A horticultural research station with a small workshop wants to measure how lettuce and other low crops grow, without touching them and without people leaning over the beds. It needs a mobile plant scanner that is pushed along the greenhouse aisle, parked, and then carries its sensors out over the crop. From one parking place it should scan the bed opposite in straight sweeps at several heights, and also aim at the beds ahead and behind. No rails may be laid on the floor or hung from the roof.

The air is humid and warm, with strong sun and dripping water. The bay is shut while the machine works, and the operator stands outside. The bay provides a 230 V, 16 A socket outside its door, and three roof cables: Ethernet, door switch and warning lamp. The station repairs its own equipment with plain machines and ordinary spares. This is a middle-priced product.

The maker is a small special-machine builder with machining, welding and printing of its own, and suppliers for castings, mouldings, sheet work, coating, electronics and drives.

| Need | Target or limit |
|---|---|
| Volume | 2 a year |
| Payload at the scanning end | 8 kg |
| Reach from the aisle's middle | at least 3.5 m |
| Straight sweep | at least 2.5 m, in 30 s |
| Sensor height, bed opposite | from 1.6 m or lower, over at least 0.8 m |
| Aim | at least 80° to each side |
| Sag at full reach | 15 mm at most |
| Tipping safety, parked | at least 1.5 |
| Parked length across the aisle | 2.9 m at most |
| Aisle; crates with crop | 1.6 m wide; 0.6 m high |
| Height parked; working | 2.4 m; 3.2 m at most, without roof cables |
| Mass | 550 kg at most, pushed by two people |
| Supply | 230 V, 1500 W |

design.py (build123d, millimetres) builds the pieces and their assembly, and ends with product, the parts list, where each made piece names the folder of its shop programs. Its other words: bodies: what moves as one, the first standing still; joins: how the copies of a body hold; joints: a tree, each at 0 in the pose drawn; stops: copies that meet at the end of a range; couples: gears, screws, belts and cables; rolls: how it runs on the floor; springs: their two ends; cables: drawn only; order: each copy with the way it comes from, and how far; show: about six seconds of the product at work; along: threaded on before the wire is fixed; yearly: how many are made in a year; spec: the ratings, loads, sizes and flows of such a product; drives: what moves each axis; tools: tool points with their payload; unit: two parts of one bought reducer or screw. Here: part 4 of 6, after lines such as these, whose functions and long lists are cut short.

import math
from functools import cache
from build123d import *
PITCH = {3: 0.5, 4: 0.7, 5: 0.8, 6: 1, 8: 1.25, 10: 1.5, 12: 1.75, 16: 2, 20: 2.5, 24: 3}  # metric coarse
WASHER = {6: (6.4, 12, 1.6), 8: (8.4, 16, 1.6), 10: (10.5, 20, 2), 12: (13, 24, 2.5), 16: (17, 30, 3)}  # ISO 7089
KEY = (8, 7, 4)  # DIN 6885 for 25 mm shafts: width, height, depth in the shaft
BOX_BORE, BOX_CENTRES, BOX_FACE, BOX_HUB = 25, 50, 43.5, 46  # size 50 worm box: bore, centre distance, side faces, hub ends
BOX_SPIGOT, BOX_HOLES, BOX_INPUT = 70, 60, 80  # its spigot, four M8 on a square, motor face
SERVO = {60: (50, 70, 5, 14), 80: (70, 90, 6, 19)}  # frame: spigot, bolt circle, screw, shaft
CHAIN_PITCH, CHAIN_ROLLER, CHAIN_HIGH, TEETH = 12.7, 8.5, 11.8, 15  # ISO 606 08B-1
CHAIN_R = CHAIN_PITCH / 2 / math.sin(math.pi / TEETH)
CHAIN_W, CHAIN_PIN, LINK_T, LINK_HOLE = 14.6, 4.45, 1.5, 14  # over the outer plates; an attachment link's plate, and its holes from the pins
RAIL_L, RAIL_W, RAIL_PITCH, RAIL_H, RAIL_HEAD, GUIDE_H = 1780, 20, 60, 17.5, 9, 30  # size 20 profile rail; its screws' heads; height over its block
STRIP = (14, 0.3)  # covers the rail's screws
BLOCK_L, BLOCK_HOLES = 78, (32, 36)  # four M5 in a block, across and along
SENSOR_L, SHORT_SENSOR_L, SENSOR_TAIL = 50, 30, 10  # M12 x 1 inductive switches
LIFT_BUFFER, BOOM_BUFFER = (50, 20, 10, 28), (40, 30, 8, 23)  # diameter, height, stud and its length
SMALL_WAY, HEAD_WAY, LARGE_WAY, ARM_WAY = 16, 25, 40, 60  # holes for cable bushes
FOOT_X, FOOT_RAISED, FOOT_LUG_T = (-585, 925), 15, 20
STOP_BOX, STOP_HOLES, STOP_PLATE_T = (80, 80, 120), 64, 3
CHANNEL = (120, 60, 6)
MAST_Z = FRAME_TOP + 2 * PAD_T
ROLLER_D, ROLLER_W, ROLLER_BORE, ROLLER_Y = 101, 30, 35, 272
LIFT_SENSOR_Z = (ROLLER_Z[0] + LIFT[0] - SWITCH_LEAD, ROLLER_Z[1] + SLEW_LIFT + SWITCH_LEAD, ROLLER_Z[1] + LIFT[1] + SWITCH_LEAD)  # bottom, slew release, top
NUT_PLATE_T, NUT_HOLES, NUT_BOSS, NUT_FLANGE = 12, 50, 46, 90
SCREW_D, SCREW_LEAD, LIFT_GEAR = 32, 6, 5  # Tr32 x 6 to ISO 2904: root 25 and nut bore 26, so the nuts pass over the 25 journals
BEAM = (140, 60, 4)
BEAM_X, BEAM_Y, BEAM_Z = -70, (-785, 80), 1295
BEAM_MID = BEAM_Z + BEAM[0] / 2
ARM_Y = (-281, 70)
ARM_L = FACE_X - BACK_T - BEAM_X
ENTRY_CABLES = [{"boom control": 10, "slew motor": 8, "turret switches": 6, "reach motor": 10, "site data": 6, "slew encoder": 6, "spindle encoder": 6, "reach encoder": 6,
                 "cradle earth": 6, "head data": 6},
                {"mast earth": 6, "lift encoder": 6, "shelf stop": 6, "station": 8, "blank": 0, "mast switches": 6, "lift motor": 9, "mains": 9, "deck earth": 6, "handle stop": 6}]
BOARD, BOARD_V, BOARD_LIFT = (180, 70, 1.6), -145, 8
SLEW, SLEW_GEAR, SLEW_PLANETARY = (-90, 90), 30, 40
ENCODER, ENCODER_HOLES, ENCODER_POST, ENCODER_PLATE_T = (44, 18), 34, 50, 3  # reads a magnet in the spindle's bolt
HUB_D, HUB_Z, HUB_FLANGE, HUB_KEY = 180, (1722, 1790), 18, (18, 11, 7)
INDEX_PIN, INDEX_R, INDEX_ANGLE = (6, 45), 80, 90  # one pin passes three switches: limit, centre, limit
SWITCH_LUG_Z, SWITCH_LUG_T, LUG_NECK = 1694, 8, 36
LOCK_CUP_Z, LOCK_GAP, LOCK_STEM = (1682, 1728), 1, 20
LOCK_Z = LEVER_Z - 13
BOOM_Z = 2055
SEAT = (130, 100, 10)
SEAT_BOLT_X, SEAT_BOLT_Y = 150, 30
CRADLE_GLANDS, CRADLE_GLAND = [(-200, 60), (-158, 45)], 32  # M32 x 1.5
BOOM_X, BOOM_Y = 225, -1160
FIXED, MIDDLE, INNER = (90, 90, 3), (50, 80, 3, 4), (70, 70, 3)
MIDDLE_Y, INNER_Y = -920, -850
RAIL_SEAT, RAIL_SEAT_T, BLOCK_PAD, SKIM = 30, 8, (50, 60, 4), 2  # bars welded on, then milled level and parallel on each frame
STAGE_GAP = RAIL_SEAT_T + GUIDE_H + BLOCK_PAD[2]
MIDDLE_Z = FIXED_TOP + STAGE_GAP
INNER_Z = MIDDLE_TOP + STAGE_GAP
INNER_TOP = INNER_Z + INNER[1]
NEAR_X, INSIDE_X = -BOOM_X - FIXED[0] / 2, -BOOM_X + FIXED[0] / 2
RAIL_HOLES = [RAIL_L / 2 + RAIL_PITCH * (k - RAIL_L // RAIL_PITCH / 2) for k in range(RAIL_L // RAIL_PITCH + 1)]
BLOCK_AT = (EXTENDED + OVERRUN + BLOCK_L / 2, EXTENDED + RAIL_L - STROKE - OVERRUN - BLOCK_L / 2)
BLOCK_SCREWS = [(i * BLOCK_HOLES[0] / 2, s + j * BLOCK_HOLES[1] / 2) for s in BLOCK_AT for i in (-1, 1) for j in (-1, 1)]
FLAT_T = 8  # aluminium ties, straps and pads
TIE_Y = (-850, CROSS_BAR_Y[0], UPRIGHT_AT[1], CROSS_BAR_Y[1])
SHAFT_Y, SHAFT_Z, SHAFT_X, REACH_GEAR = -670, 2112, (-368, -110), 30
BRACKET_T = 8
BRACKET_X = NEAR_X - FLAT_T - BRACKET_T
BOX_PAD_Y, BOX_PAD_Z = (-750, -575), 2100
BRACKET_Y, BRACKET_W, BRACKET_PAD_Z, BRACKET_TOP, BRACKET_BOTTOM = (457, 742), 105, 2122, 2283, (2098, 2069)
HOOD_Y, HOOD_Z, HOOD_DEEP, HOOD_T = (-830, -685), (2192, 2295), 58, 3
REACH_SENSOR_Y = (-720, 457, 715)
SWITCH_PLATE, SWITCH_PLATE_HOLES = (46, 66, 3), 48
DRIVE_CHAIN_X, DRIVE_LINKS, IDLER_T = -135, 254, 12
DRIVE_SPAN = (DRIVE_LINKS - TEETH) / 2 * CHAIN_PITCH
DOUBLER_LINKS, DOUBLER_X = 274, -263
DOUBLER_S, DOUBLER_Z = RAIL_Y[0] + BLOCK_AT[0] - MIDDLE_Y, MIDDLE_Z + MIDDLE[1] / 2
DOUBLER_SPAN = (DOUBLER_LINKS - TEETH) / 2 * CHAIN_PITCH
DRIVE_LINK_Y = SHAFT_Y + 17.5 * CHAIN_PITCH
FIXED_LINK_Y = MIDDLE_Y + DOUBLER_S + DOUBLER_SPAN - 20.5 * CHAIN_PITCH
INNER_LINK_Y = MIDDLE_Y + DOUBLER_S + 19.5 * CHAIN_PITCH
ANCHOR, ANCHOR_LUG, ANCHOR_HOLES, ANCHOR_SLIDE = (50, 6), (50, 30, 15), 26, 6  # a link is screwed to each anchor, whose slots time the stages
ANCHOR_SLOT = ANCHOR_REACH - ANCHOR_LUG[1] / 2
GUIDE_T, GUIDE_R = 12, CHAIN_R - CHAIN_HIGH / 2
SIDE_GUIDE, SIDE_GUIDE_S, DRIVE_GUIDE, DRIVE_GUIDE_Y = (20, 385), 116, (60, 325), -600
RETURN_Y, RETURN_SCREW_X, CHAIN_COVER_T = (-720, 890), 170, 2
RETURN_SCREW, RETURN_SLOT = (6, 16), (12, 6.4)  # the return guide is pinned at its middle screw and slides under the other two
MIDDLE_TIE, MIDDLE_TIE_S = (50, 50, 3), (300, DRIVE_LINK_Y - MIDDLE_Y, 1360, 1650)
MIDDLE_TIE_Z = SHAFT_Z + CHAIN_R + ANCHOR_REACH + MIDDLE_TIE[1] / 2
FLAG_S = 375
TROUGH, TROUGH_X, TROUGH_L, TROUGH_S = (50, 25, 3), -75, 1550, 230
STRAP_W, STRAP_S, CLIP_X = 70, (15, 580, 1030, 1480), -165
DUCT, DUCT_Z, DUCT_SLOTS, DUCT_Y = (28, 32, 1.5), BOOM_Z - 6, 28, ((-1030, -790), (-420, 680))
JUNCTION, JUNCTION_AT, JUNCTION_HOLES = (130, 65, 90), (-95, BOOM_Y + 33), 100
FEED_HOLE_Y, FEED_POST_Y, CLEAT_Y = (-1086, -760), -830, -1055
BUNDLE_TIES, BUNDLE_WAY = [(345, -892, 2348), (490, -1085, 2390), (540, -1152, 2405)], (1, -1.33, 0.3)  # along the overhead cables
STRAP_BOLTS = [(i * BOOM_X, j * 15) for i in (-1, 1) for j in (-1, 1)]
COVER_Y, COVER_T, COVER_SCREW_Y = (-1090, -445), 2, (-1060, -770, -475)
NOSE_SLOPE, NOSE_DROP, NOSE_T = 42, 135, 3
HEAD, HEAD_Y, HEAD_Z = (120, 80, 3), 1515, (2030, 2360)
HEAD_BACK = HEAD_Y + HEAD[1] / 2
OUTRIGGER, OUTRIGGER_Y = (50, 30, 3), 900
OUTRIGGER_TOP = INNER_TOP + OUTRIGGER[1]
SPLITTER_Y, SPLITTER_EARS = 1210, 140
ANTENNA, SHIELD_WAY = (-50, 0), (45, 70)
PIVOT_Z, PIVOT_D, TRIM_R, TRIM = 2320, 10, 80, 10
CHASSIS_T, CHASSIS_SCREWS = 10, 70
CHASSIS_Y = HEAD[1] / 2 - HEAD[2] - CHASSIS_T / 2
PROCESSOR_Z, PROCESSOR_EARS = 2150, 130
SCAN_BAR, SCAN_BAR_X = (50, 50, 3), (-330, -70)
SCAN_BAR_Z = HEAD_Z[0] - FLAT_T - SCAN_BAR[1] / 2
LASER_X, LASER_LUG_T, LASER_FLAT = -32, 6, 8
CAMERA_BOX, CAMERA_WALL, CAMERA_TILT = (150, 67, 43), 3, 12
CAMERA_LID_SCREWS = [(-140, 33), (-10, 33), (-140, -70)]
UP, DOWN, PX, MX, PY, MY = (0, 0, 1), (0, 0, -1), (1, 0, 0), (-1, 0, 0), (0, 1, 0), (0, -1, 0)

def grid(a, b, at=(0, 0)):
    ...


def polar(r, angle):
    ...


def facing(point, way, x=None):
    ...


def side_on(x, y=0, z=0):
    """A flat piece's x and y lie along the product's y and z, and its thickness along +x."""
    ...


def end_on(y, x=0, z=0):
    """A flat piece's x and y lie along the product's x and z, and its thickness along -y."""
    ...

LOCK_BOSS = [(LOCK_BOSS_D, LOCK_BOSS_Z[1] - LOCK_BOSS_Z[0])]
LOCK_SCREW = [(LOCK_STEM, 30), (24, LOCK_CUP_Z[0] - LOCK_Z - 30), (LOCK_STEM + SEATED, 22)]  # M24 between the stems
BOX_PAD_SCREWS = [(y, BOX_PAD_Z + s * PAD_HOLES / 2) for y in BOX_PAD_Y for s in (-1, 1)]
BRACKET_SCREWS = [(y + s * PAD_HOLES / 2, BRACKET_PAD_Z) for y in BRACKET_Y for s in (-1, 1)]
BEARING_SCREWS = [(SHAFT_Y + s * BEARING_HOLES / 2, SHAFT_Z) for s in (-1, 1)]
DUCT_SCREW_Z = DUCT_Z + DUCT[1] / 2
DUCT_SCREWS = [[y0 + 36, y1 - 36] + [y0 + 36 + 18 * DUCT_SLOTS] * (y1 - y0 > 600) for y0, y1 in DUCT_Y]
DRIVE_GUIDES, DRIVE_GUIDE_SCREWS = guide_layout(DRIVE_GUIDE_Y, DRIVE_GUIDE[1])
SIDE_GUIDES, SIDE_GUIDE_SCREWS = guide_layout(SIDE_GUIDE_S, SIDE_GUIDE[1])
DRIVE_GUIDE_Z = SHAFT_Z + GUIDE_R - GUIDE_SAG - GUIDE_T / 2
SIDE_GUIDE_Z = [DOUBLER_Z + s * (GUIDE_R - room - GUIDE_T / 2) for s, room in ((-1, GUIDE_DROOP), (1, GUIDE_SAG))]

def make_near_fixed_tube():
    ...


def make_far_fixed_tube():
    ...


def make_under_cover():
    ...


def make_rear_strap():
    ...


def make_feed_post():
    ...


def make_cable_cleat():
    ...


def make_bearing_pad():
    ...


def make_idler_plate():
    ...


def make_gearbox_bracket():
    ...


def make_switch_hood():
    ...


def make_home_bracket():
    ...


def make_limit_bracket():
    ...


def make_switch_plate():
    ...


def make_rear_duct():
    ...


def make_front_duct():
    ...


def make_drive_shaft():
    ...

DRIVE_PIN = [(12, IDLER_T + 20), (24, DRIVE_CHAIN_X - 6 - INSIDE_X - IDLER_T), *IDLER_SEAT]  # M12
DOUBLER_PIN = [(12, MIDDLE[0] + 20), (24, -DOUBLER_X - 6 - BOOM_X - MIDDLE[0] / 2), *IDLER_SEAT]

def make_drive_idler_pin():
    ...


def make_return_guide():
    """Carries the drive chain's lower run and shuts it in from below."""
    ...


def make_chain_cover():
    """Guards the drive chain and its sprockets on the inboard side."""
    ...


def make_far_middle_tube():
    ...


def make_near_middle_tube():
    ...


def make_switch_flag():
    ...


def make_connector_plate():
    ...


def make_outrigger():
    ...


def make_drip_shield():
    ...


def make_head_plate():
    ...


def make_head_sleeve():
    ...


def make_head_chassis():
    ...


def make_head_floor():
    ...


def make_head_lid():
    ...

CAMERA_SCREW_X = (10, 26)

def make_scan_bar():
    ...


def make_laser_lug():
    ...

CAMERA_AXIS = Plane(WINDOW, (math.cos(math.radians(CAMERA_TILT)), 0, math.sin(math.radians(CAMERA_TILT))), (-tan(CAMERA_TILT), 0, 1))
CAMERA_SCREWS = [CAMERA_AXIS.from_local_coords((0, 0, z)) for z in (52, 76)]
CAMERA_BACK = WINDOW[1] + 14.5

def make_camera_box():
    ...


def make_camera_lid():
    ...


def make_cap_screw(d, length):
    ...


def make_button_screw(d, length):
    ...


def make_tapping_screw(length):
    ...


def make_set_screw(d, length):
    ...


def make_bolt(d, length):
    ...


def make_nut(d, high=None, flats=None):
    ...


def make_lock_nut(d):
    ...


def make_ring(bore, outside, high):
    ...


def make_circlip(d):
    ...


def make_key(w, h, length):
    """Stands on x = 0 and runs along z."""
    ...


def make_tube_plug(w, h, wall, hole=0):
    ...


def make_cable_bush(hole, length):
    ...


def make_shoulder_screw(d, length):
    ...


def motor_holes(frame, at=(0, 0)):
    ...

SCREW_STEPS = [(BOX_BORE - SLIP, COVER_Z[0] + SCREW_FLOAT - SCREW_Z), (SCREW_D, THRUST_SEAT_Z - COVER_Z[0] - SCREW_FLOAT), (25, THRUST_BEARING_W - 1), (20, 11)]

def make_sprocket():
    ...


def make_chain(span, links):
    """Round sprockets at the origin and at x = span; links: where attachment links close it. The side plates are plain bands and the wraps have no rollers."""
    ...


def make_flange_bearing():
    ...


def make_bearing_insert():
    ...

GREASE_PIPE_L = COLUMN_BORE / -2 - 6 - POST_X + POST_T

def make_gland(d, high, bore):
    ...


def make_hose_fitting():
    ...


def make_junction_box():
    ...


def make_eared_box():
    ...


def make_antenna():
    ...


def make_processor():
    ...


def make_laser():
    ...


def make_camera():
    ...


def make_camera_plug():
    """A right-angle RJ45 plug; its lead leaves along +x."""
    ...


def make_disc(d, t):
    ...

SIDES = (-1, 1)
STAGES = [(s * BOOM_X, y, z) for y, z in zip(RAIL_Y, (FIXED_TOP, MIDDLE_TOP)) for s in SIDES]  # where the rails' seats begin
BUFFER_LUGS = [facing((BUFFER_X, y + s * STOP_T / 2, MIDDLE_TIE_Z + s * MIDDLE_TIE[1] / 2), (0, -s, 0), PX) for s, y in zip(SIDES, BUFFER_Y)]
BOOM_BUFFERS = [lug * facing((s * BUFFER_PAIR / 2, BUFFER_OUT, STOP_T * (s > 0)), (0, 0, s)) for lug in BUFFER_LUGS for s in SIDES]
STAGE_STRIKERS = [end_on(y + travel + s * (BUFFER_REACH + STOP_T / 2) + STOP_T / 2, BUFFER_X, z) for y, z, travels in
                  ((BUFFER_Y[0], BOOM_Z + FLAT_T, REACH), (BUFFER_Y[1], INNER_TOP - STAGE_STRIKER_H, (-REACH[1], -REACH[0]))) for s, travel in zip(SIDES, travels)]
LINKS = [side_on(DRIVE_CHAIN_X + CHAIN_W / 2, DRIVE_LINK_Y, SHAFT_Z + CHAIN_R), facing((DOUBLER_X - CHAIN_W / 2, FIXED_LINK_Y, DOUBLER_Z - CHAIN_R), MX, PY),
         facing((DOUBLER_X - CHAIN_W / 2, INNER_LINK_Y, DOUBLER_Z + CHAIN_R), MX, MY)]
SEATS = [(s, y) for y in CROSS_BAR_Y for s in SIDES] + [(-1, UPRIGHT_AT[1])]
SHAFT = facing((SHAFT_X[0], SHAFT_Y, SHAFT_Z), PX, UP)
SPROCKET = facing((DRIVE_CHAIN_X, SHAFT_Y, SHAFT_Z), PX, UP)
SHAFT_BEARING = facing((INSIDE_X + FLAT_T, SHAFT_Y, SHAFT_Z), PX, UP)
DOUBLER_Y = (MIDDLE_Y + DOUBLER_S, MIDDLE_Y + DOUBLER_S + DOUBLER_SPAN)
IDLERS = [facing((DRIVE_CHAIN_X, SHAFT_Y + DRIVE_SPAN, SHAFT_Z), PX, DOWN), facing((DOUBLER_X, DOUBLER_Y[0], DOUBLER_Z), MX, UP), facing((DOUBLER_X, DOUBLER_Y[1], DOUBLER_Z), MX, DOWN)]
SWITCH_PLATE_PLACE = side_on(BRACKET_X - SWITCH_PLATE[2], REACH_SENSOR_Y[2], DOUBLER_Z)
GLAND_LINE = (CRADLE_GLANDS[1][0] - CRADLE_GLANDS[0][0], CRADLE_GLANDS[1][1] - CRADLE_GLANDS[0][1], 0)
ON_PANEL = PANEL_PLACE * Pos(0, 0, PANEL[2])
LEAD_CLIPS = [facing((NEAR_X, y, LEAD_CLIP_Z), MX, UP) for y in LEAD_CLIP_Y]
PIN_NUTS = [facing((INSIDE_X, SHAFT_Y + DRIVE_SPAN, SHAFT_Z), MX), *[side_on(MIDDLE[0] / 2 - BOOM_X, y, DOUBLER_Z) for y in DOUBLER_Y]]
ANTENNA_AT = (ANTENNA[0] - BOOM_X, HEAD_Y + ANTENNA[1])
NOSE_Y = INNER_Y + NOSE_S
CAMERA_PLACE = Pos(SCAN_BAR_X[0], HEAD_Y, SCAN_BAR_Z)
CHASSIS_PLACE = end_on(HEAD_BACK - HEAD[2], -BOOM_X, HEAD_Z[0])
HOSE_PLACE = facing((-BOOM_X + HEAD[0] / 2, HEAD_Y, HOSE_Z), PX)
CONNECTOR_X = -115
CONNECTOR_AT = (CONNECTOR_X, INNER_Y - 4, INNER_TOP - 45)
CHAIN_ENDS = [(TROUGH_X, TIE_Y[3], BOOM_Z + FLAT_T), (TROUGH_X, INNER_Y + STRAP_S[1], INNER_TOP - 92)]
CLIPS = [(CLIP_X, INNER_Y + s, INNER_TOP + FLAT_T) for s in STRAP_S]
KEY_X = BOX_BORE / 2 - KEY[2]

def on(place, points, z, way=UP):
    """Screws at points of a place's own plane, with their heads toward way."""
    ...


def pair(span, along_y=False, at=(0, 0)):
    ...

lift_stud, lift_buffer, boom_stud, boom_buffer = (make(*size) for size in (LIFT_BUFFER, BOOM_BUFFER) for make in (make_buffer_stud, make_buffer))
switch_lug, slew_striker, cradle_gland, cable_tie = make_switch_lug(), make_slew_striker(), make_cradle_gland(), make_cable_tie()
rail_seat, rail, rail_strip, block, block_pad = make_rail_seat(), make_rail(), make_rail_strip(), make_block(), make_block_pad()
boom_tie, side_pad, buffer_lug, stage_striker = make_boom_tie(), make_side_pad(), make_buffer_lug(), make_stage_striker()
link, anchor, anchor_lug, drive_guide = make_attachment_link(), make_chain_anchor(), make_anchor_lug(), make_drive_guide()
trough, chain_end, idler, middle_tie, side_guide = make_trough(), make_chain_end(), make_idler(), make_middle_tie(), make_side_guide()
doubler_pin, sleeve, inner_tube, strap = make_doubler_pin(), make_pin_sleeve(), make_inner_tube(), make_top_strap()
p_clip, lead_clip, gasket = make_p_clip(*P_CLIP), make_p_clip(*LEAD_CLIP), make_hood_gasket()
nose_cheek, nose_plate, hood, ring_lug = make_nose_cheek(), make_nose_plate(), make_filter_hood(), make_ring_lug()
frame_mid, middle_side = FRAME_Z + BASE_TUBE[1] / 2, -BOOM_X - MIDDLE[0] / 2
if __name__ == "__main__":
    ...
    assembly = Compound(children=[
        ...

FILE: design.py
        *[facing((*p, HUB_Z[1]), DOWN, GLAND_LINE) * cradle_gland for p in CRADLE_GLANDS],  # Cradle gland
        *[Pos(*p, BOOM_Z + FLAT_T) * make_bolt(10, 20) for s, y in SEATS for p in pair(2 * SEAT_BOLT_Y, True, (s * SEAT_BOLT_X, y))],  # Seat bolt

        Pos(-BOOM_X, BOOM_Y, BOOM_Z + FIXED[1] / 2) * make_near_fixed_tube(),  # Near fixed tube-1
        Pos(BOOM_X, BOOM_Y, BOOM_Z + FIXED[1] / 2) * make_far_fixed_tube(),  # Far fixed tube-1
        *[Pos(0, y, BOOM_Z) * boom_tie for y in TIE_Y],  # Boom tie
        Pos(0, JUNCTION_AT[1], BOOM_Z - FLAT_T) * make_rear_strap(),  # Rear strap-1
        *[facing((x, JUNCTION_AT[1] + y, BOOM_Z - FLAT_T), DOWN) * make_bolt(8, 25) for x, y in STRAP_BOLTS],  # Strap bolt
        *[Pos(x, JUNCTION_AT[1] + y, BOOM_Z + FIXED[2]) * make_lock_nut(8) for x, y in STRAP_BOLTS],  # Strap nut
        Pos(0, 0, BOOM_Z - COVER_T) * make_under_cover(),  # Under cover-1
        *[facing((s * BOOM_X, y, BOOM_Z - COVER_T), DOWN) * make_tapping_screw(9.5) for s in SIDES for y in COVER_SCREW_Y],  # Cover screw
        *[place * lead_clip for place in LEAD_CLIPS],  # Lead clip
        *[place * Pos(0, 0, 1.6) * make_tapping_screw(9.5) for place in LEAD_CLIPS],  # Lead clip screw
        *[facing(p, BUNDLE_WAY, Vector(BUNDLE_WAY).cross(Vector(DOWN)).cross(Vector(BUNDLE_WAY))) * cable_tie for p in BUNDLE_TIES],  # Cable tie
        side_on(-NEAR_X, FEED_POST_Y, BOOM_Z) * make_feed_post(),  # Feed post-1
        side_on(NEAR_X - FLAT_T, CLEAT_Y, BOOM_Z + 33) * make_cable_cleat(),  # Cable cleat-1
        *[facing((NEAR_X - FLAT_T, y, z), PX, way) * side_pad for ys, z, way in ((BOX_PAD_Y, BOX_PAD_Z, UP), (BRACKET_Y, BRACKET_PAD_Z, PY)) for y in ys],  # Side pad
        side_on(INSIDE_X, SHAFT_Y, SHAFT_Z) * make_bearing_pad(),  # Bearing pad-1
        side_on(INSIDE_X, SHAFT_Y + DRIVE_SPAN, SHAFT_Z) * make_idler_plate(),  # Idler plate-1
        Pos(TROUGH_X, TIE_Y[0] - SEAT[1] / 2, BOOM_Z + FLAT_T) * trough,  # Trough-1
        Pos(TROUGH_X, MIDDLE_Y + TROUGH_S, MIDDLE_TIE_Z + MIDDLE_TIE[1] / 2) * trough,  # Trough-2
        *[end_on(y, x, z) * chain_end for x, y, z in CHAIN_ENDS],  # Chain end
        *[Pos(*p) * rail_seat for p in STAGES],  # Rail seat
        *[Pos(x, y, z + RAIL_SEAT_T) * rail for x, y, z in STAGES],  # Rail
        *[Pos(x, y + s, z + RAIL_SEAT_T + RAIL_HEAD) * make_cap_screw(5, 16) for x, y, z in STAGES for s in RAIL_HOLES],  # Rail screw
        *[Pos(x, y, z + RAIL_SEAT_T + RAIL_H - STRIP[1]) * rail_strip for x, y, z in STAGES],  # Rail strip
        *[Pos(x, y + s, z + RAIL_SEAT_T) * block for x, y, z in STAGES for s in BLOCK_AT],  # Guide block
        *[Pos(x, y + s, z + RAIL_SEAT_T + GUIDE_H) * block_pad for x, y, z in STAGES for s in BLOCK_AT],  # Block pad
        *[Pos(x + u, y + s, z + STAGE_GAP + MIDDLE[2]) * make_cap_screw(5, 12) for x, y, z in STAGES for u, s in BLOCK_SCREWS],  # Block screw
        *[place * buffer_lug for place in BUFFER_LUGS],  # Buffer lug
        *[place * boom_stud for place in BOOM_BUFFERS],  # Boom buffer stud
        *[place * boom_buffer for place in BOOM_BUFFERS],  # Boom buffer
        *[place * stage_striker for place in STAGE_STRIKERS],  # Stage striker
        side_on(BRACKET_X) * make_gearbox_bracket(),  # Gearbox bracket-1
        facing((BRACKET_X - HOOD_DEEP, HOOD_Y[1], HOOD_Z[0]), PX, UP) * make_switch_hood(),  # Switch hood-1
        side_on(BRACKET_X) * make_home_bracket(),  # Home bracket-1
        side_on(BRACKET_X) * make_limit_bracket(),  # Limit bracket-1
        SWITCH_PLATE_PLACE * make_switch_plate(),  # Switch plate-1
        *[at * make_cap_screw(4, 10) for at in on(SWITCH_PLATE_PLACE, pair(SWITCH_PLATE_HOLES, True), 0, DOWN)],  # Switch plate screw
        *[facing((BRACKET_X, *p), MX) * make_cap_screw(8, 16) for p in BOX_PAD_SCREWS + BRACKET_SCREWS],  # Bracket screw
        facing((NEAR_X, DUCT_Y[0][0], DUCT_Z), UP, PY) * make_rear_duct(),  # Rear duct-1
        facing((NEAR_X, DUCT_Y[1][0], DUCT_Z), UP, PY) * make_front_duct(),  # Front duct-1
        *[facing((NEAR_X - DUCT[2], y, DUCT_SCREW_Z), MX) * make_tapping_screw(9.5) for ys in DUCT_SCREWS for y in ys],  # Duct screw
        SHAFT * make_drive_shaft(),  # Drive shaft-1
        side_on(INSIDE_X + FLAT_T, SHAFT_Y, SHAFT_Z) * make_flange_bearing(),  # Flange bearing-1
        SHAFT_BEARING * make_bearing_insert(),  # Bearing insert-1
        SHAFT_BEARING * facing((0, BOX_BORE / 2 + 6, 20.5), PY) * make_set_screw(5, 6),  # Insert set screw-1
        *[facing((INSIDE_X + FLAT_T + 8, *p), PX) * make_cap_screw(8, 16) for p in BEARING_SCREWS],  # Bearing screw
        SPROCKET * make_sprocket(),  # Drive sprocket-1
        SPROCKET * Pos(KEY_X, 0, 10) * make_key(*KEY[:2], 20),  # Sprocket key-1
        SPROCKET * facing((0, BOX_BORE / 2 + 10, 14), PY) * make_set_screw(6, 10),  # Sprocket set screw-1
        side_on(INSIDE_X + IDLER_T - DRIVE_PIN[0][1], SHAFT_Y + DRIVE_SPAN, SHAFT_Z) * make_drive_idler_pin(),  # Drive idler pin-1
        *[facing((middle_side + DOUBLER_PIN[0][1], y, DOUBLER_Z), MX) * doubler_pin for y in DOUBLER_Y],  # Doubler pin
        *[side_on(middle_side + MIDDLE[2], y, DOUBLER_Z) * sleeve for y in DOUBLER_Y],  # Pin sleeve
        *[place * make_ring(*WASHER[12]) for place in PIN_NUTS],  # Pin washer
        *[place * Pos(0, 0, WASHER[12][2]) * make_lock_nut(12) for place in PIN_NUTS],  # Pin nut
        *[place * idler for place in IDLERS],  # Idler sprocket
        *[place * Pos(0, 0, -6) * make_ring(17, 26, 12) for place in IDLERS],  # Idler inner ring
        *[place * Pos(0, 0, 6) * make_circlip(17) for place in IDLERS],  # Idler circlip
        side_on(DRIVE_CHAIN_X, SHAFT_Y, SHAFT_Z) * make_chain(DRIVE_SPAN, [(DRIVE_LINK_Y - SHAFT_Y, CHAIN_R)]),  # Drive chain-1
        side_on(DOUBLER_X, DOUBLER_Y[0], DOUBLER_Z) * make_chain(DOUBLER_SPAN, [(FIXED_LINK_Y - DOUBLER_Y[0], -CHAIN_R), (INNER_LINK_Y - DOUBLER_Y[0], CHAIN_R)]),  # Doubling chain-1
        *[place * link for place in LINKS],  # Attachment link
        *[at * make_button_screw(4, 8) for place in LINKS for at in on(place, pair(CHAIN_PITCH, at=(0, LINK_HOLE)), LINK_T)],  # Link screw
        *[place * Pos(0, 0, -ANCHOR[1]) * anchor for place in LINKS],  # Chain anchor
        *[place * Pos(0, ANCHOR_SLOT, -ANCHOR[1] - ANCHOR_LUG[2]) * anchor_lug for place in LINKS],  # Anchor lug
        *[at * make_ring(*WASHER[6]) for place in LINKS for at in on(place, pair(ANCHOR_HOLES, at=(0, ANCHOR_SLOT)), 0)],  # Anchor washer
        *[at * make_button_screw(6, 20) for place in LINKS for at in on(place, pair(ANCHOR_HOLES, at=(0, ANCHOR_SLOT)), WASHER[6][2])],  # Anchor screw
        *[Pos(INSIDE_X + DRIVE_GUIDE[0] / 2, y, DRIVE_GUIDE_Z) * drive_guide for y in DRIVE_GUIDES],  # Drive guide
        side_on(INSIDE_X + DRIVE_GUIDE[0]) * make_chain_cover(),  # Chain cover-1
        *[side_on(INSIDE_X + DRIVE_GUIDE[0] + CHAIN_COVER_T, y, DRIVE_GUIDE_Z) * make_tapping_screw(70) for y in DRIVE_GUIDE_SCREWS],  # Drive guide screw
        Pos(INSIDE_X + DRIVE_GUIDE[0] / 2, RETURN_Y[0], BOOM_Z + FLAT_T + GUIDE_T / 2) * make_return_guide(),  # Return guide-1
        *[Pos(-RETURN_SCREW_X, y, BOOM_Z + FLAT_T + GUIDE_T) * make_ring(*WASHER[6]) for y in TIE_Y[1:]],  # Return guide washer
        *[Pos(-RETURN_SCREW_X, y, BOOM_Z + FLAT_T + RETURN_SCREW[1]) * make_shoulder_screw(*RETURN_SCREW) for y in TIE_Y[1:]],  # Return guide screw
        Pos(*JUNCTION_AT, BOOM_Z) * make_junction_box(),  # Junction box-1
        *[facing((*p, BOOM_Z - FLAT_T), DOWN) * make_cap_screw(5, 20) for p in pair(JUNCTION_HOLES, at=JUNCTION_AT)],  # Junction box screw

        Pos(-BOOM_X, MIDDLE_Y, MIDDLE_Z + MIDDLE[1] / 2) * make_near_middle_tube(),  # Near middle tube-1
        Pos(BOOM_X, MIDDLE_Y, MIDDLE_Z + MIDDLE[1] / 2) * make_far_middle_tube(),  # Far middle tube-1
        *[Pos(0, MIDDLE_Y + s, MIDDLE_TIE_Z) * middle_tie for s in MIDDLE_TIE_S],  # Middle tie
        facing((middle_side, MIDDLE_Y + FLAG_S, DOUBLER_Z - FLAT_T / 2), UP, MX) * make_switch_flag(),  # Switch flag-1
        *[Pos(middle_side - SIDE_GUIDE[0] / 2, MIDDLE_Y + s, z) * side_guide for z in SIDE_GUIDE_Z for s in SIDE_GUIDES],  # Side guide
        *[facing((middle_side - SIDE_GUIDE[0], MIDDLE_Y + s, z), MX) * make_tapping_screw(32) for z in SIDE_GUIDE_Z for s in SIDE_GUIDE_SCREWS],  # Side guide screw

        *[Pos(s * BOOM_X, INNER_Y, INNER_Z + INNER[1] / 2) * inner_tube for s in SIDES],  # Inner tube
        *[Pos(0, INNER_Y + s, INNER_TOP) * strap for s in STRAP_S],  # Top strap
        end_on(CONNECTOR_AT[1] + 6, CONNECTOR_X, INNER_TOP) * make_connector_plate(),  # Connector plate-1
        facing(CONNECTOR_AT, MY) * make_gland(20, 28, 10),  # Stage gland-1
        *[side_on(s * BOOM_X + dx, NOSE_Y, INNER_TOP) * nose_cheek for s in SIDES for dx in (-INNER[0] / 2 - NOSE_T, INNER[0] / 2)],  # Nose cheek
        *[facing((s * BOOM_X, NOSE_Y, INNER_TOP), (0, *polar(1, 90 - NOSE_SLOPE)), PX) * nose_plate for s in SIDES],  # Nose plate
        Pos(-BOOM_X, OUTRIGGER_Y, INNER_TOP + OUTRIGGER[1] / 2) * make_outrigger(),  # Outrigger-1
        end_on(HEAD_BACK + FLAT_T, -BOOM_X, PIVOT_Z) * make_head_plate(),  # Head plate-1
        Pos(-BOOM_X, HEAD_Y, OUTRIGGER_TOP) * make_drip_shield(),  # Drip shield-1
        Pos(*ANTENNA_AT, OUTRIGGER_TOP + 3) * make_antenna(),  # Antenna-1
        facing((*ANTENNA_AT, OUTRIGGER_TOP), DOWN) * make_nut(6, 3),  # Antenna nut-1
        Pos(-BOOM_X, SPLITTER_Y, OUTRIGGER_TOP) * make_eared_box(),  # Splitter-1
        *[Pos(*p, OUTRIGGER_TOP + 3) * make_tapping_screw(13) for p in pair(SPLITTER_EARS, True, (-BOOM_X, SPLITTER_Y))],  # Splitter screw
        *[Pos(*p) * p_clip for p in CLIPS],  # P-clip
        *[Pos(*p) * Pos(0, 0, 1.6) * make_cap_screw(6, 10) for p in CLIPS],  # Clip screw

        Pos(-BOOM_X, HEAD_Y, HEAD_Z[0]) * make_head_sleeve(),  # Head sleeve-1
        CHASSIS_PLACE * make_head_chassis(),  # Head chassis-1
        Pos(-BOOM_X, HEAD_Y, HEAD_Z[0] - FLAT_T) * make_head_floor(),  # Head floor-1
        Pos(-BOOM_X, HEAD_Y, HEAD_Z[1]) * make_head_lid(),  # Head lid-1
        *[facing((*p, HEAD_Z[0] - FLAT_T), DOWN) * make_cap_screw(4, 20) for p in pair(CHASSIS_SCREWS, at=(-BOOM_X, HEAD_Y + CHASSIS_Y))],  # Floor screw
        *[Pos(*p, HEAD_Z[1] + 3) * make_cap_screw(4, 12) for p in pair(CHASSIS_SCREWS, at=(-BOOM_X, HEAD_Y + CHASSIS_Y))],  # Lid screw
        CHASSIS_PLACE * Pos(0, PROCESSOR_Z - HEAD_Z[0], CHASSIS_T) * make_processor(),  # Scan processor-1
        *[at * make_cap_screw(4, 8) for at in on(CHASSIS_PLACE, pair(PROCESSOR_EARS, True, (0, PROCESSOR_Z - HEAD_Z[0])), CHASSIS_T + 2)],  # Processor screw
        facing((-BOOM_X, HEAD_BACK + FLAT_T, PIVOT_Z), PY) * make_ring(PIVOT_D + 0.1, 16, 1),  # Pivot shim-1
        facing((-BOOM_X, HEAD_BACK + FLAT_T + 1, PIVOT_Z), PY) * make_shoulder_screw(PIVOT_D, 12),  # Pivot screw-1
        facing((-BOOM_X, HEAD_BACK + FLAT_T, PIVOT_Z - TRIM_R), PY) * make_ring(*WASHER[8]),  # Trim washer-1
        facing((-BOOM_X, HEAD_BACK + FLAT_T + WASHER[8][2], PIVOT_Z - TRIM_R), PY) * make_cap_screw(8, 25),  # Trim screw-1
        side_on(SCAN_BAR_X[1], HEAD_Y, SCAN_BAR_Z) * make_tube_plug(*SCAN_BAR, 12),  # Bar plug-1
        Pos(-BOOM_X, HEAD_Y, HEAD_Z[0]) * make_cable_bush(HEAD_WAY, 12),  # Head cable bush-1
        Pos(SHIELD_WAY[0] - BOOM_X, HEAD_Y + SHIELD_WAY[1], OUTRIGGER_TOP + 3) * make_cable_bush(SMALL_WAY, 12),  # Small cable bush-1
        *[facing((BOOM_X + s * FIXED[0] / 2, y, BOOM_Z + FIXED[1] / 2), (s, 0, 0)) * make_cable_bush(LARGE_WAY, 8) for s, y in zip(SIDES, FEED_HOLE_Y)],  # Boom cable bush
        *[facing((BEAM_X + ARM_L / 2, y + s * BEAM[2], BEAM_MID), (0, s, 0)) * make_cable_bush(ARM_WAY, 8) for s, y in zip(SIDES, ARM_Y)],  # Arm cable bush
        HOSE_PLACE * make_hose_fitting(),  # Hose fitting-1
        HOSE_PLACE * facing((0, 0, -HEAD[2]), DOWN) * make_nut(25, 6, 32),  # Hose nut-1
        Pos(SCAN_BAR_X[0], HEAD_Y, SCAN_BAR_Z) * make_scan_bar(),  # Scan bar-1
        Pos(LASER_X, HEAD_Y, SCAN_BAR_Z - SCAN_BAR[1] / 2 - LASER_LUG_T) * make_laser_lug(),  # Laser lug-1
        Pos(LASER_X, HEAD_Y, SCAN_BAR_Z - SCAN_BAR[1] / 2) * make_laser(),  # Line laser-1
        facing((LASER_X, HEAD_Y, SCAN_BAR_Z - SCAN_BAR[1] / 2 - LASER_LUG_T), DOWN) * make_nut(18, 4, 24),  # Laser nut-1
        CAMERA_PLACE * make_camera_box(),  # Camera box-1
        CAMERA_PLACE * end_on(CAMERA_BACK + 3) * make_camera_lid(),  # Camera lid-1
        CAMERA_PLACE * Location(CAMERA_AXIS) * make_camera(),  # Camera-1
        CAMERA_PLACE * Location(CAMERA_AXIS) * Pos(0, 0, 85) * make_camera_plug(),  # Camera plug-1
        CAMERA_PLACE * Location(CAMERA_AXIS) * Pos(0, 0, CAMERA_WALL) * make_disc(28, 2),  # Camera window-1
        *[CAMERA_PLACE * facing((p.X, CAMERA_BACK + 3, p.Z), PY) * make_cap_screw(3, 8) for p in CAMERA_SCREWS],  # Camera screw
        *[CAMERA_PLACE * facing((x, CAMERA_BACK + 3, z), PY) * make_tapping_screw(13) for x, z in CAMERA_LID_SCREWS],  # Camera lid screw
        *[CAMERA_PLACE * facing((x, 0, -SCAN_BAR[1] / 2), DOWN) * make_tapping_screw(13) for x in CAMERA_SCREW_X],  # Camera box screw
    ])


# ================================================================ product
STEEL, S355, C45, ALUMINIUM = "mild steel S235", "structural steel S355", "steel C45", "aluminium 6061-T6"
GREEN, BLACK, CREAM, BARE, ZINC = "#0f8a55 paint", "#151515 paint", "#e4dcc4 paint", "aluminium", "zinc steel"
BODIES = {"base": []}


def copies(text):
    """'Sill-1..2, Hub' stands for Sill-1, Sill-2 and Hub-1."""
    found = []
    for item in text.split(", "):
        name, _, span = item.rpartition("-")
        if not span[:1].isdigit():
            name, span = item, "1"
        first, _, last = span.partition("..")
        found += [f"{name}-{k}" for k in range(int(first), int(last or first) + 1)]
    return found


def made(material, finish, names):
    return {name: {"folder": name.lower().replace(" ", "_"), "material": material, "finish": finish} for name in names.split(", ")}


def standard(size, names, finish=ZINC):
    return {name: {"bought": size, "finish": finish} for name in names.split(", ")}


def unit(sold_as, material, finish, grams, *threads):
    return {"bought": sold_as, "material": material, "finish": finish, "grams": grams, **({"threads": list(threads)} if threads else {})}


def male(d, z0, z1, pitch=None):
    return {"male": True, "d": d, "pitch": pitch or PITCH[d], "from": [0, 0, z0], "to": [0, 0, z1]}


def female(d, start, way, depth, pitch=None):
    return {"male": False, "d": d, "pitch": pitch or PITCH[d], "from": list(start), "to": [p + depth * w for p, w in zip(start, way)]}


def worm_box(axis, ratio, frame, finish, option=""):
    name = f"worm gearbox size 50, {ratio}:1, for {frame} mm servo{option}"
    taps = [female(8, (*p, BOX_FACE), DOWN, 14) for p in grid(BOX_HOLES, BOX_HOLES)]
    taps += [female(SERVO[frame][2], (x, BOX_INPUT, z), MY, 10) for x, z in motor_holes(frame, (BOX_CENTRES, 0))]
    return {f"{axis} gearbox": unit(name, "aluminium A380", finish, 2200, *taps), f"{axis} worm wheel": unit(name, "phosphor bronze", "steel", 900),
            f"{axis} worm": unit(name, "case-hardening steel 16MnCr5", "steel", 400)}


def servo(axis, name, grams):
    return {f"{axis} motor": unit(name, "aluminium A380", BLACK, round(0.8 * grams)), f"{axis} rotor": unit(name, C45, "steel", round(0.2 * grams))}


def joined(how, first, others):
    return [[a, b, how] for a in copies(first) for b in copies(others)]


def paired(how, these, those):
    return [[a, b, how] for a, b in zip(copies(these), copies(those), strict=True)]


def welded(first, others):
    return joined("weld", first, others)


def step(way, travel, names):
    if isinstance(way, list):
        return {"put": names, "path": [list(move) for move in way]}
    return {"put": names, "in_place": way} if isinstance(way, str) else {"put": names, "from": list(way), "travel": travel}


def put(way, travel=0, **bodies):
    """A step of the assembly; each keyword names the body that its copies move with."""
    for body, text in bodies.items():
        BODIES.setdefault(body.replace("_", " "), []).extend(copies(text))
    return step(way, travel, [copy for text in bodies.values() for copy in copies(text)])


def group(name, way, travel, *steps):
    return [{"group": name, "steps": list(steps)}, step(way, travel, ["@" + name])]


def each(body, name, first, last):
    return {f"{body}_{k}": f"{name}-{k}" for k in range(first, last + 1)}


def earth(body, k):
    return [put(UP, 20, **{body: f"Earth {name}-{k}"}) for name in ("lock washer", "lug", "stud")]


def anchored(body, k, way):
    """The anchor slides in between its lug and the chain's link."""
    pairs = f"{2 * k - 1}..{2 * k}"
    return [put(PY, 60, **{body: f"Chain anchor-{k}"}), put(way, 20, **{body: f"Link screw-{pairs}, Anchor washer-{pairs}"}), put(way, 30, **{body: f"Anchor screw-{pairs}"})]


def direction(place, local=UP):
    return tuple(round(c, 4) for c in (Location((0, 0, 0), place.orientation) * Pos(*local)).position)


def spot(place, *local):
    return [round(c, 3) for c in (place * Pos(*local)).position]


def spins(body, carrier, place):
    return {"name": body, "type": "hinge", "on": carrier, "moves": body, "at": spot(place, 0, 0, 0), "axis": list(direction(place))}


def cable(d, *runs, finish="black rubber"):
    """Each run is a body, followed by its (point, direction) pairs."""
    return {"d": d, "finish": finish, "through": [[body, [round(c, 2) for c in point], [round(c, 3) for c in way]] for body, *points in runs for point, way in points]}


def in_panel(u, v, z):
    return spot(ON_PANEL, u, v, z)


def socket(motor, frame, length, encoder=False):
    """Where a cable leaves a servo, and its way."""
    return spot(motor, frame / 2 + 12 - 4 * encoder, 0, (13 if encoder else 45) - length), direction(motor, PX)


SCREW_SET = f"lead screw Tr{SCREW_D} x {SCREW_LEAD}, machined ends, greased, with bronze flange nut and safety nut"
GUIDE = f"profile rail guide size 20, {RAIL_L} long, two blocks, black-chrome plated"
FIXED_CASTOR, SWIVEL_CASTOR = "fixed castor 160 mm, polyurethane, 350 kg", "swivel castor 160 mm with brake, polyurethane, 350 kg"
TOOL_CASE, STOP_STATION = "tool case 420 x 290 x 340, IP54, with holes milled to order", "emergency stop station, two break contacts, 24 V"
OPERATOR_STATION = "operator station IP65, 230 V 16 A: lockable isolator switch, 30 mA type F RCBO, emergency stop and reset button"
MAST_ROLLER, SIDE_ROLLER, COUNTER_ROLLER = f"mast roller {ROLLER_BORE} x {ROLLER_D} x {ROLLER_W}, sealed", "eccentric cam follower KRE30 PP", "eccentric cam follower KRE35 PP"
IDLER, FLANGE_UNIT = "idler sprocket 08B-1, 15 teeth, with 17 mm ball bearing", "oval flange bearing unit, 25 mm"
LIFT_RUBBER, BOOM_RUBBER = "rubber buffer 50 x 20, M10 x 28", "rubber buffer 40 x 30, M8 x 23"
SLEW_GEARBOX = worm_box("Slew", SLEW_GEAR, 60, BLACK, ", 120 N m, with torque limiter set to 150 N m")
REACH_GEARBOX = worm_box("Reach", REACH_GEAR, 60, "#1d3f9e paint")
HOOD, CAMERA = "rain hood with filter mat and gasket for 120 mm fans, IP54", "machine-vision camera 29 x 29 with 8 mm lens and right-angle lead, power over Ethernet, 3 W"
SWITCH = "inductive proximity switch M12 x 1, {} long, 4 mm on all metals, flush, PNP with complementary NO and NC outputs, 24 V"
THRUST_BEARING = "double-row angular contact ball bearing 3205-2RS, 25 x 52 x 20.6"
BEARING_STEEL, PLASTIC = "bearing steel 100Cr6", "black plastic"
LARGE_BUSH = unit("cable bush for a 40 mm hole", "PA6", PLASTIC, 3)
GLAND, CABLE_ENTRY = unit("cable gland M20 x 1.5, cable 6 to 12", "PA6", PLASTIC, 12, male(20, 0, -10, 1.5)), "split cable entry frame size 24, IP54, with gasket and grommets for "

PIECES = {
    **made(STEEL, BLACK, "Sill, Cross tube, Castor pad, Foot lug, Ballast bearer, Ballast plate, Mast seat, Handle leg, Handle grip, Stop plate, Inlet plate, "
           "Mast foot, Mast tie, Loop bracket, Drive shelf, Head lug, Thrust cap, Face plate, Top bar, Guard frame, Carriage cheek, Nut plate, "
           "Carriage rib, Buffer pad, Follower lug, Counter lug, Encoder plate, Rear duct, Front duct"),
    **made(S355, BLACK, "Mast channel, Mast head, Roller stub, Thrust housing"),
    **made(STEEL, GREEN, "Beam, Platform arm, Back plate, Deck, Post, Reaction boss, Cable saddle, Torque arm, Shelf near rail, Shelf far rail, Shelf end, "
           "Shelf tie, Shelf cap, Shelf spacer, Case tray, Turret foot, Switch lug, Cradle plate, Slew striker, Cradle peg, Cradle cheek, Cradle rear wall, "
           "Cradle front wall, Strut, Strut lug, Strut gusset, Cable hanger, Cross bar, Bar cap, Upright, Boom seat, Gearbox bracket, Switch hood, "
           "Home bracket, Limit bracket"),
    "Shelf loop bracket": made(STEEL, GREEN, "Loop bracket")["Loop bracket"],

    **made(S355, GREEN, "Column, Turret web, Stop lug, Stop post, Hub, Lock boss, Lock cup"),
    **made(C45, "steel", "Spindle"), **made(C45, ZINC, "Drive shaft"),
    **made(C45, "blackened steel", "Lock screw, Lock lever, Drive idler pin, Doubler pin"),
    **made("stainless steel 303", "stainless steel", "Lock pad"),
    **made(STEEL, ZINC, "End washer, Chain anchor"), **made(S355, ZINC, "Hub cap"),
    **made(ALUMINIUM, BARE, "Near fixed tube, Far fixed tube, Boom tie, Rear strap, Feed post, Cable cleat, Side pad, Bearing pad, Idler plate, Anchor lug, Trough, "
           "Chain end, Rail seat, Block pad, Buffer lug, Stage striker, Pin sleeve, Near middle tube, Far middle tube, Middle tie, Switch flag, Switch plate, "
           "Inner tube, Top strap, Connector plate, Nose cheek, Nose plate, Outrigger, Head plate, Drip shield, Head chassis, Panel, Chain cover"),
    **made(ALUMINIUM, CREAM, "Head sleeve, Head lid"),
    **made(ALUMINIUM, BLACK, "Under cover, Head floor, Scan bar, Laser lug"),
    **made("acetal (POM)", PLASTIC, "Drive guide, Return guide, Side guide"),
    **made("PA12", "#3a2419 plastic", "Camera box"),
    **made(ALUMINIUM, "#3a2419 paint", "Camera lid"),
    **made("FR4", "green plastic", "Interface board"),

    **standard("ISO4017 M6x16", "Case bolt"), **standard("ISO4017 M8x25", "Strap bolt"), **standard("ISO4017 M10x16", "Castor bolt"), **standard("ISO4017 M10x20", "Seat bolt"),
    **standard("ISO4017 M10x25", "Turret bolt, Cradle bolt"), **standard("ISO4017 M10x35", "Mast head bolt"),
    **standard("ISO4017 M12x25", "Platform bolt"), **standard("ISO4017 M12x35", "Reaction bolt", "blackened steel"),
    **standard("ISO4017 M12x40", "Hub cap bolt"), **standard("ISO4017 M12x50", "Ballast bolt"), **standard("ISO4017 M16x45", "Mast bolt"),
    **standard("ISO4762 M3x6", "Board screw"), **standard("ISO4762 M3x8", "Camera screw"), **standard("ISO4762 M4x6", "Unit screw, DIN rail screw"),
    **standard("ISO4762 M4x8", "Processor screw, Earth stud"), **standard("ISO4762 M4x12", "Lid screw"), **standard("ISO4762 M4x20", "Floor screw"),
    **standard("ISO4762 M4x10", "Distributor screw, Switch plate screw"), **standard("ISO4762 M4x16", "Hood screw"), **standard("ISO4762 M4x40", "Fan screw"),
    **standard("ISO4762 M5x12", "Block screw"), **standard("ISO4762 M5x16", "Motor screw, Stop box screw, Rail screw"),
    **standard("ISO4762 M5x20", "Junction box screw"), **standard("ISO4762 M5x30", "Entry screw"),
    **standard("ISO4762 M6x10", "Clip screw"), **standard("ISO4762 M6x16", "Lift motor screw"), **standard("ISO4762 M8x16", "Bracket screw, Bearing screw"),
    **standard("ISO4762 M8x20", "Lift gearbox screw"), **standard("ISO4762 M8x25", "Trim screw"),
    **standard("ISO4762 M10x40", "Shelf screw"), **standard("ISO7380 M8x16", "Gearbox screw, Encoder post screw"), **standard("ISO7380 M8x25", "Housing screw"),
    **standard("ISO7380 M4x8", "Link screw, Encoder screw"), **standard("ISO7380 M5x30", "Panel screw", "blackened steel"), **standard("ISO7380 M6x20", "Anchor screw"),
    **standard("ISO4026 M5x6", "Insert set screw"), **standard("ISO4026 M6x10", "Sprocket set screw"),
    **standard("TAPPING 4.2x9.5", "Duct screw, Cover screw, Lead clip screw"), **standard("TAPPING 4.2x13", "Splitter screw, Camera lid screw, Camera box screw"),
    **standard("TAPPING 4.2x32", "Side guide screw"), **standard("TAPPING 4.2x70", "Drive guide screw"),
    **standard("ISO10511 M4", "Vent nut"), **standard("ISO7040 M5", "Panel nut, Entry nut"), **standard("ISO7040 M6", "Case nut"),
    **standard("ISO7040 M8", "Strap nut"), **standard("ISO7040 M10", "Shelf nut, Lever nut"),
    **standard("ISO7040 M12", "Ballast nut, Reaction nut, Pin nut"), **standard("ISO4032 M16", "Mast nut"), **standard("ISO4032 M20", "Foot nut"),
    **standard("ISO4035 M6", "Antenna nut"), **standard("ISO4035 M12x1", "Switch nut"), **standard("ISO4035 M12x1.5", "Side roller nut"),
    **standard("ISO4035 M16x1.5", "Counter roller nut"), **standard("ISO7089 M6", "Anchor washer, Return guide washer"), **standard("ISO7089 M8", "Trim washer"),
    **standard("ISO7089 M10", "Nut washer"), **standard("ISO7089 M12", "Side roller washer, Pin washer"), **standard("ISO7089 M16", "Counter roller washer"),

    "Gearbox key": unit("parallel key DIN 6885 A 8 x 7 x 50", C45, "steel", 21),
    "Sprocket key": unit("parallel key DIN 6885 A 8 x 7 x 20", C45, "steel", 8),
    "Hub key": unit("parallel key DIN 6885 A 18 x 11 x 56", C45, "steel", 81),
    "Roller circlip": {**unit("shaft circlip DIN 471 35 x 1.5, groove 33 x 1.6", "spring steel", "blackened spring steel", 4.1), "flexible": True},
    "Idler circlip": {**unit("shaft circlip DIN 471 17 x 1, groove 16.2 x 1.1", "spring steel", "blackened spring steel", 0.9), "flexible": True},
    "Bearing nut": unit("slotted lock nut KM10, M50 x 1.5, self-locking", C45, "steel", 140, female(50, (0, 0, 0), UP, 11, 1.5)),
    "Thrust nut": unit("slotted lock nut GUK, M20 x 1, self-locking", C45, ZINC, 26, female(20, (0, 0, 0), UP, 7.6, 1)),
    "Laser nut": unit("lock nut M18 x 1", "brass C360", "nickel", 8, female(18, (0, 0, 0), UP, 4, 1)),
    "Index pin": unit("hardened dowel pin ISO 8734, 6 x 45", BEARING_STEEL, "steel", 10),
    "Slew buffer": unit("polyurethane buffer ring 50 x 25 x 40, 70 Shore A", "TPU", "black rubber", 70),
    "Spindle encoder": unit("absolute magnetic encoder 44 mm, 14 bit, BiSS, 5 V, IP68", "aluminium 6061-T6", BLACK, 70, *[female(4, (*p, 0), UP, 8) for p in pair(ENCODER_HOLES, True)]),
    "Spindle bolt": unit("hexagon bolt M10 x 25 with an encoder magnet in its head", "stainless steel 304", "stainless steel", 26, male(10, 0, -25)),
    "Encoder post": unit("hexagon standoff M8 x 50, male and female", STEEL, "blackened steel", 55, male(8, 0, -12), female(8, (0, 0, ENCODER_POST), DOWN, 16)),
    "Nut screw": unit("shoulder screw ISO 7379, 10 x 16, M8", "alloy steel 42CrMo4", "blackened steel", 24, male(8, -16, -29)),
    "Return guide screw": unit("shoulder screw ISO 7379, 6 x 16, M5", "alloy steel 42CrMo4", "blackened steel", 7, male(5, -16, -25.5)),
    "Panel spacer": unit("round spacer 5.3 x 15 x 10", "aluminium 6061-T6", BARE, 4),
    "Sealing washer": unit("sealing washer 5.3 x 15, faced with EPDM", "stainless steel 304", "blackened steel", 1),
    "Case washer": unit("sealing washer 6.4 x 12, faced with EPDM", "stainless steel 304", "stainless steel", 1),
    "Hood washer": unit("sealing washer 4.3 x 9, faced with EPDM", "stainless steel 304", "stainless steel", 0.4),
    "Lead clip": unit("P-clip 4 mm", "PA6", PLASTIC, 1),
    "Cable tie": unit("cable tie 4.8 x 200, UV-stabilised", "PA6", PLASTIC, 1),
    "Standoff": unit("hexagon standoff M3 x 8, male and female", "brass C360", "brass", 2, male(3, 0, -6), female(3, (0, 0, BOARD_LIFT), DOWN, 6)),
    "P-clip": unit("P-clip 10 mm, rubber lined", "stainless steel 304", "stainless steel", 8),
    "Pivot screw": unit("shoulder screw ISO 7379, 10 x 12, M8", "alloy steel 42CrMo4", "blackened steel", 22, male(8, -12, -25)),
    "Pivot shim": unit("shim ring DIN 988, 10 x 16 x 1", "spring steel", "steel", 1),
    "Earth lock washer": unit("serrated lock washer DIN 6798 A 4.3", "spring steel", ZINC, 0.2),
    "Earth lug": unit("ring terminal M4, 2.5 mm2", "copper", "tin", 1),
    "Bar plug": unit("ribbed tube plug 50 x 50 with cable grommet", "LDPE", PLASTIC, 16),
    "Small cable bush": unit("cable bush for a 16 mm hole", "PA6", PLASTIC, 1),
    "Head cable bush": unit("cable bush for a 25 mm hole", "PA6", PLASTIC, 2),
    "Arm cable bush": unit("cable bush for a 60 mm hole", "PA6", PLASTIC, 5),
    "Boom cable bush": LARGE_BUSH, "Loop cable bush": LARGE_BUSH,
    "Sill plug": unit("ribbed tube plug 80 x 50", "LDPE", PLASTIC, 28),
    "Fixed castor": unit(FIXED_CASTOR, STEEL, ZINC, 1100),
    "Swivel plate": unit(SWIVEL_CASTOR, STEEL, ZINC, 750),
    "Swivel fork": unit(SWIVEL_CASTOR, STEEL, ZINC, 1200),
    "Castor wheel": unit(FIXED_CASTOR, "TPU", "dark grey plastic", 1100),
    "Swivel wheel": unit(SWIVEL_CASTOR, "TPU", "dark grey plastic", 1100),
    "Levelling foot": unit("levelling foot 80 mm, M20 x 200", STEEL, ZINC, 850, male(20, 36, 230)),
    "Stop box": unit(STOP_STATION, "PC", "#33261f plastic", 260, *[female(5, (*p, 0), UP, 15) for p in pair(STOP_HOLES)]),
    "Emergency stop button": unit(STOP_STATION, "PC", "#c0281e plastic", 40),
    "Operator station": unit(OPERATOR_STATION, "PC", "light grey plastic", 1500),
    "Station stop button": unit(OPERATOR_STATION, "PC", "#c0281e plastic", 40),
    "Reset button": unit(OPERATOR_STATION, "PC", "blue plastic", 30),
    "Isolator knob": unit(OPERATOR_STATION, "PC", "#c0281e plastic", 30),
    "Mains plug": unit("mains plug IEC 60309, 230 V 16 A, with earth, IP44", "PA6", "blue plastic", 130),
    "Proximity switch": unit(SWITCH.format(SENSOR_L + SENSOR_TAIL), "brass C360", "nickel", 30, male(12, 0, SENSOR_L, 1)),
    "Short proximity switch": unit(SWITCH.format(SHORT_SENSOR_L + SENSOR_TAIL), "brass C360", "nickel", 22, male(12, 0, SHORT_SENSOR_L, 1)),
    "Switch distributor": unit("passive distributor for four M12 plugs, pins 2 and 4 of each wired out, 24 V, IP67", "PBT-GF30", PLASTIC, 150),
    "Lead screw": unit(SCREW_SET, C45, "steel", 8400, male(20, sum(n for _, n in SCREW_STEPS[:3]), sum(n for _, n in SCREW_STEPS), 1)),
    "Lift nut": unit(SCREW_SET, "phosphor bronze", "bronze", 950, *[female(8, (*p, 0), DOWN, 15) for p in grid(NUT_HOLES, NUT_HOLES)]),
    "Safety nut": unit(SCREW_SET, "phosphor bronze", "bronze", 570),
    "Spiral cover": unit("telescopic spiral spring cover for 32 mm screws, 1300 long", "spring steel", "blackened steel", 2400),  # drawn as a plain tube
    "Lift buffer stud": unit(LIFT_RUBBER, STEEL, ZINC, 48, male(LIFT_BUFFER[2], 0, -LIFT_BUFFER[3])),
    "Lift buffer": unit(LIFT_RUBBER, "rubber NR", "black rubber", 40),
    "Boom buffer stud": unit(BOOM_RUBBER, STEEL, ZINC, 29, male(BOOM_BUFFER[2], 0, -BOOM_BUFFER[3])),
    "Boom buffer": unit(BOOM_RUBBER, "rubber NR", "black rubber", 40),
    **worm_box("Lift", LIFT_GEAR, 80, BLACK), **SLEW_GEARBOX, **REACH_GEARBOX,
    "Slew torque limiter": unit(SLEW_GEARBOX["Slew gearbox"]["bought"], C45, "blackened steel", 330),
    "Gearbox bearing cover": unit(REACH_GEARBOX["Reach gearbox"]["bought"], "aluminium A380", BARE, 40),
    "Gearbox end cap": unit(REACH_GEARBOX["Reach gearbox"]["bought"], "aluminium A380", BARE, 14),
    **servo("Lift", "servo motor 230 V 750 W, 2.4 N m, 3000 rpm, with brake and absolute encoder", 3600),
    **servo("Slew", f"geared servo motor 230 V 200 W, planetary {SLEW_PLANETARY}:1, with brake and absolute encoder", 2400),
    **servo("Reach", "servo motor 230 V 400 W, 1.27 N m, 3000 rpm, with brake and absolute encoder", 1750),
    "Mast roller inner ring": unit(MAST_ROLLER, BEARING_STEEL, "steel", 330),
    "Mast roller": unit(MAST_ROLLER, BEARING_STEEL, "steel", 1250),
    "Side roller stud": unit(SIDE_ROLLER, BEARING_STEEL, "steel", 47, male(12, -12, -25, 1.5)),
    "Side roller": unit(SIDE_ROLLER, BEARING_STEEL, "steel", 46),
    "Counter roller stud": unit(COUNTER_ROLLER, BEARING_STEEL, "steel", 100, male(16, -15, -32.5, 1.5)),
    "Counter roller": unit(COUNTER_ROLLER, BEARING_STEEL, "steel", 77),
    "Thrust bearing outer ring": unit(THRUST_BEARING, BEARING_STEEL, "steel", 130),
    "Thrust bearing inner ring": unit(THRUST_BEARING, BEARING_STEEL, "steel", 50),
    "Lower bearing cup": unit("taper roller bearing 30210", BEARING_STEEL, "steel", 180),
    "Lower bearing cone": unit("taper roller bearing 30210", BEARING_STEEL, "steel", 360),
    "Upper bearing cup": unit("taper roller bearing 32012", BEARING_STEEL, "steel", 190),
    "Upper bearing cone": unit("taper roller bearing 32012", BEARING_STEEL, "steel", 400),
    "Shaft seal": unit("radial shaft seal 80 x 100 x 10", "rubber NBR", "black rubber", 40),
    "Grease nipple": unit("grease nipple on an extension pipe, M10 x 1", "brass C360", "brass", 70, male(10, 12 - GREASE_PIPE_L, -GREASE_PIPE_L, 1)),
    "Ball knob": unit("ball knob DIN 319, 40 mm, M10", "bakelite", PLASTIC, 45, female(10, (0, 0, 0), UP, 19)),
    "Rail": unit(GUIDE, BEARING_STEEL, "blackened steel", 3930),
    "Rail strip": unit("self-adhesive cover strip for size 20 rails", "stainless spring steel 301", "stainless steel", 60),
    "Guide block": unit(GUIDE, BEARING_STEEL, "steel", 300, *[female(5, (*p, GUIDE_H), DOWN, 6) for p in grid(*BLOCK_HOLES)]),
    "Flange bearing": unit(FLANGE_UNIT, "zinc", "zinc", 150),
    "Bearing insert": unit(FLANGE_UNIT, BEARING_STEEL, "steel", 100, female(5, (0, 19, 20.5), MY, 6.5)),
    "Drive sprocket": unit("sprocket 08B-1, 15 teeth, 25 mm bore with keyway", C45, "blackened steel", 300, female(6, (0, 22.5, 14), MY, 10)),
    "Idler sprocket": unit(IDLER, C45, "blackened steel", 150),
    "Idler inner ring": unit(IDLER, BEARING_STEEL, "steel", 25),
    "Drive chain": unit(f"roller chain 08B-1, {DRIVE_LINKS} links, zinc-flake coated", C45, "dark grey paint", 2230),
    "Doubling chain": unit(f"roller chain 08B-1, {DOUBLER_LINKS} links, zinc-flake coated", C45, "dark grey paint", 2400),
    "Attachment link": unit("connecting link 08B-1 with M2 attachment, zinc-flake coated", C45, "dark grey paint", 12),
    "Case": unit(TOOL_CASE, "PP", PLASTIC, 3300),
    "Case lid": unit(TOOL_CASE, "PP", PLASTIC, 1200),
    "Case handle arm": unit(TOOL_CASE, "PP", "#f0a31c plastic", 40),
    "Case grip": unit(TOOL_CASE, "PP", PLASTIC, 60),
    "Lift drive": unit("servo drive 230 V 750 W, 5 A, EtherCAT, safe torque off, brake output, limit inputs", "aluminium A380", "dark grey plastic", 1300),
    "Slew drive": unit("servo drive 230 V 200 W, 1.6 A, EtherCAT, safe torque off, brake output, limit inputs", "aluminium A380", "dark grey plastic", 900),
    "Reach drive": unit("servo drive 230 V 400 W, 2.8 A, EtherCAT, safe torque off, brake output, limit inputs", "aluminium A380", "dark grey plastic", 900),
    "Power supply": unit("enclosed power supply 230 V to 24 V 6.5 A, 150 W", "aluminium 5052-H32", BARE, 600),
    "Computer": unit("fanless industrial computer 24 V 25 W", "aluminium 6063-T6", BLACK, 800),
    "DIN rail": unit("top-hat rail EN 60715, 35 x 7.5, 240 long", "galvanised steel DX51D", ZINC, 80),
    "Breaker": unit("circuit breaker 230 V C10, two poles, with DIN rail clip", "PA6 V0", "light grey plastic", 200),
    "Contactor": unit("contactor 230 V 12 A, 24 V coil, with DIN rail clip", "PA6 V0", "dark grey plastic", 350),
    "Safety relay": unit("safety relay 24 V, two channels, monitored reset, instant and 1 s delayed contacts, with DIN rail clip", "PA6 V0", "yellow plastic", 320),
    "Ethernet switch": unit("Ethernet switch 24 V 10 W, five ports, one feeding power over Ethernet, with DIN rail clip", "PA6 V0", "dark grey plastic", 180),
    "Mains terminals": unit("five four-wire terminal blocks 2.5 mm2, three of them earth, with DIN rail clip", "PA6 V0", "grey plastic", 70),
    "Terminal group": unit("nine three-tier terminal blocks 1.5 mm2, 27 poles, 24 V, with DIN rail clip", "PA6 V0", "grey plastic", 160),
    "Fan": unit("fan 24 V 4 W, 120 x 25, 135 m3/h", "PBT-GF30", PLASTIC, 160),
    "Filter hood": unit(HOOD, "ABS", PLASTIC, 130),
    "Hood gasket": unit(HOOD, "foam", "black rubber", 2),
    **{name: unit(CABLE_ENTRY + ", ".join(str(d) for d in sorted(sizes.values()) if d) + " mm", "PA6", PLASTIC, 130)
       for name, sizes in zip(("Boom cable entry", "Base cable entry"), ENTRY_CABLES)},
    "Inlet gland": GLAND, "Stage gland": GLAND,
    "Cradle gland": unit("brass cable gland M32 x 1.5, nickel plated, insert 1 x 10 and 2 x 6", "brass C360", "nickel", 110, male(CRADLE_GLAND, 0, -10, 1.5)),
    "Junction box": unit("junction box 130 x 65 x 90 with terminals, two Ethernet couplers and nine glands, IP65", "PC", "#2a2c33 plastic", 480,
                         *[female(5, (*p, 0), UP, 13) for p in pair(JUNCTION_HOLES)]),
    "Splitter": unit("power-over-Ethernet splitter 24 V with radio", "aluminium A380", "grey paint", 220),
    "Antenna": unit("stub antenna 2.4 GHz, M6 stud", "ABS", "grey plastic", 15, male(6, 0, -8)),
    "Scan processor": unit("laser profile processor 24 V 10 W, its camera port feeding power over Ethernet", "aluminium 6063-T6", BLACK, 520),
    "Hose fitting": unit("conduit fitting M25 x 1.5 for 42 mm hose", "PA6", PLASTIC, 45, male(25, 0, -11, 1.5)),
    "Hose nut": unit("gland lock nut M25 x 1.5", "PA6", PLASTIC, 3, female(25, (0, 0, 0), UP, 6, 1.5)),
    "Line laser": unit("line laser module 660 nm, class 2M, 24 V 1 W, M18 x 1", "brass C360", "brass", 180, male(18, 0, -14, 1)),
    "Camera": unit(CAMERA, "aluminium A380", BLACK, 150, *[female(3, (0, 14.5, z), MY, 6) for z in (52, 76)]),
    "Camera plug": unit(CAMERA, "PVC", PLASTIC, 10),
    "Camera window": unit("band-pass filter glass 28 x 2", "glass", "clear", 3),
}
PIECES["Foot lug"]["threads"] = [female(20, (0, 0, 0), UP, FOOT_LUG_T)]
PIECES["Mast channel"]["threads"] = [female(12, (0, 0, z - MAST_Z), PY, CHANNEL[2], 1) for z in LIFT_SENSOR_Z]
PIECES["Switch lug"]["threads"] = [female(12, (INDEX_R, 0, 0), UP, SWITCH_LUG_T, 1)]
for bracket, switch_y in zip(("Gearbox bracket", "Home bracket", "Limit bracket"), REACH_SENSOR_Y):
    PIECES[bracket]["threads"] = [female(12, (switch_y, DOUBLER_Z, 0), UP, BRACKET_T, 1)]
PIECES["Lock boss"]["threads"] = [female(24, (0, 0, 0), UP, LOCK_BOSS[0][1])]
PIECES["Lock screw"]["threads"] = [male(24, LOCK_SCREW[0][1], LOCK_CUP_Z[0] - LOCK_Z)]
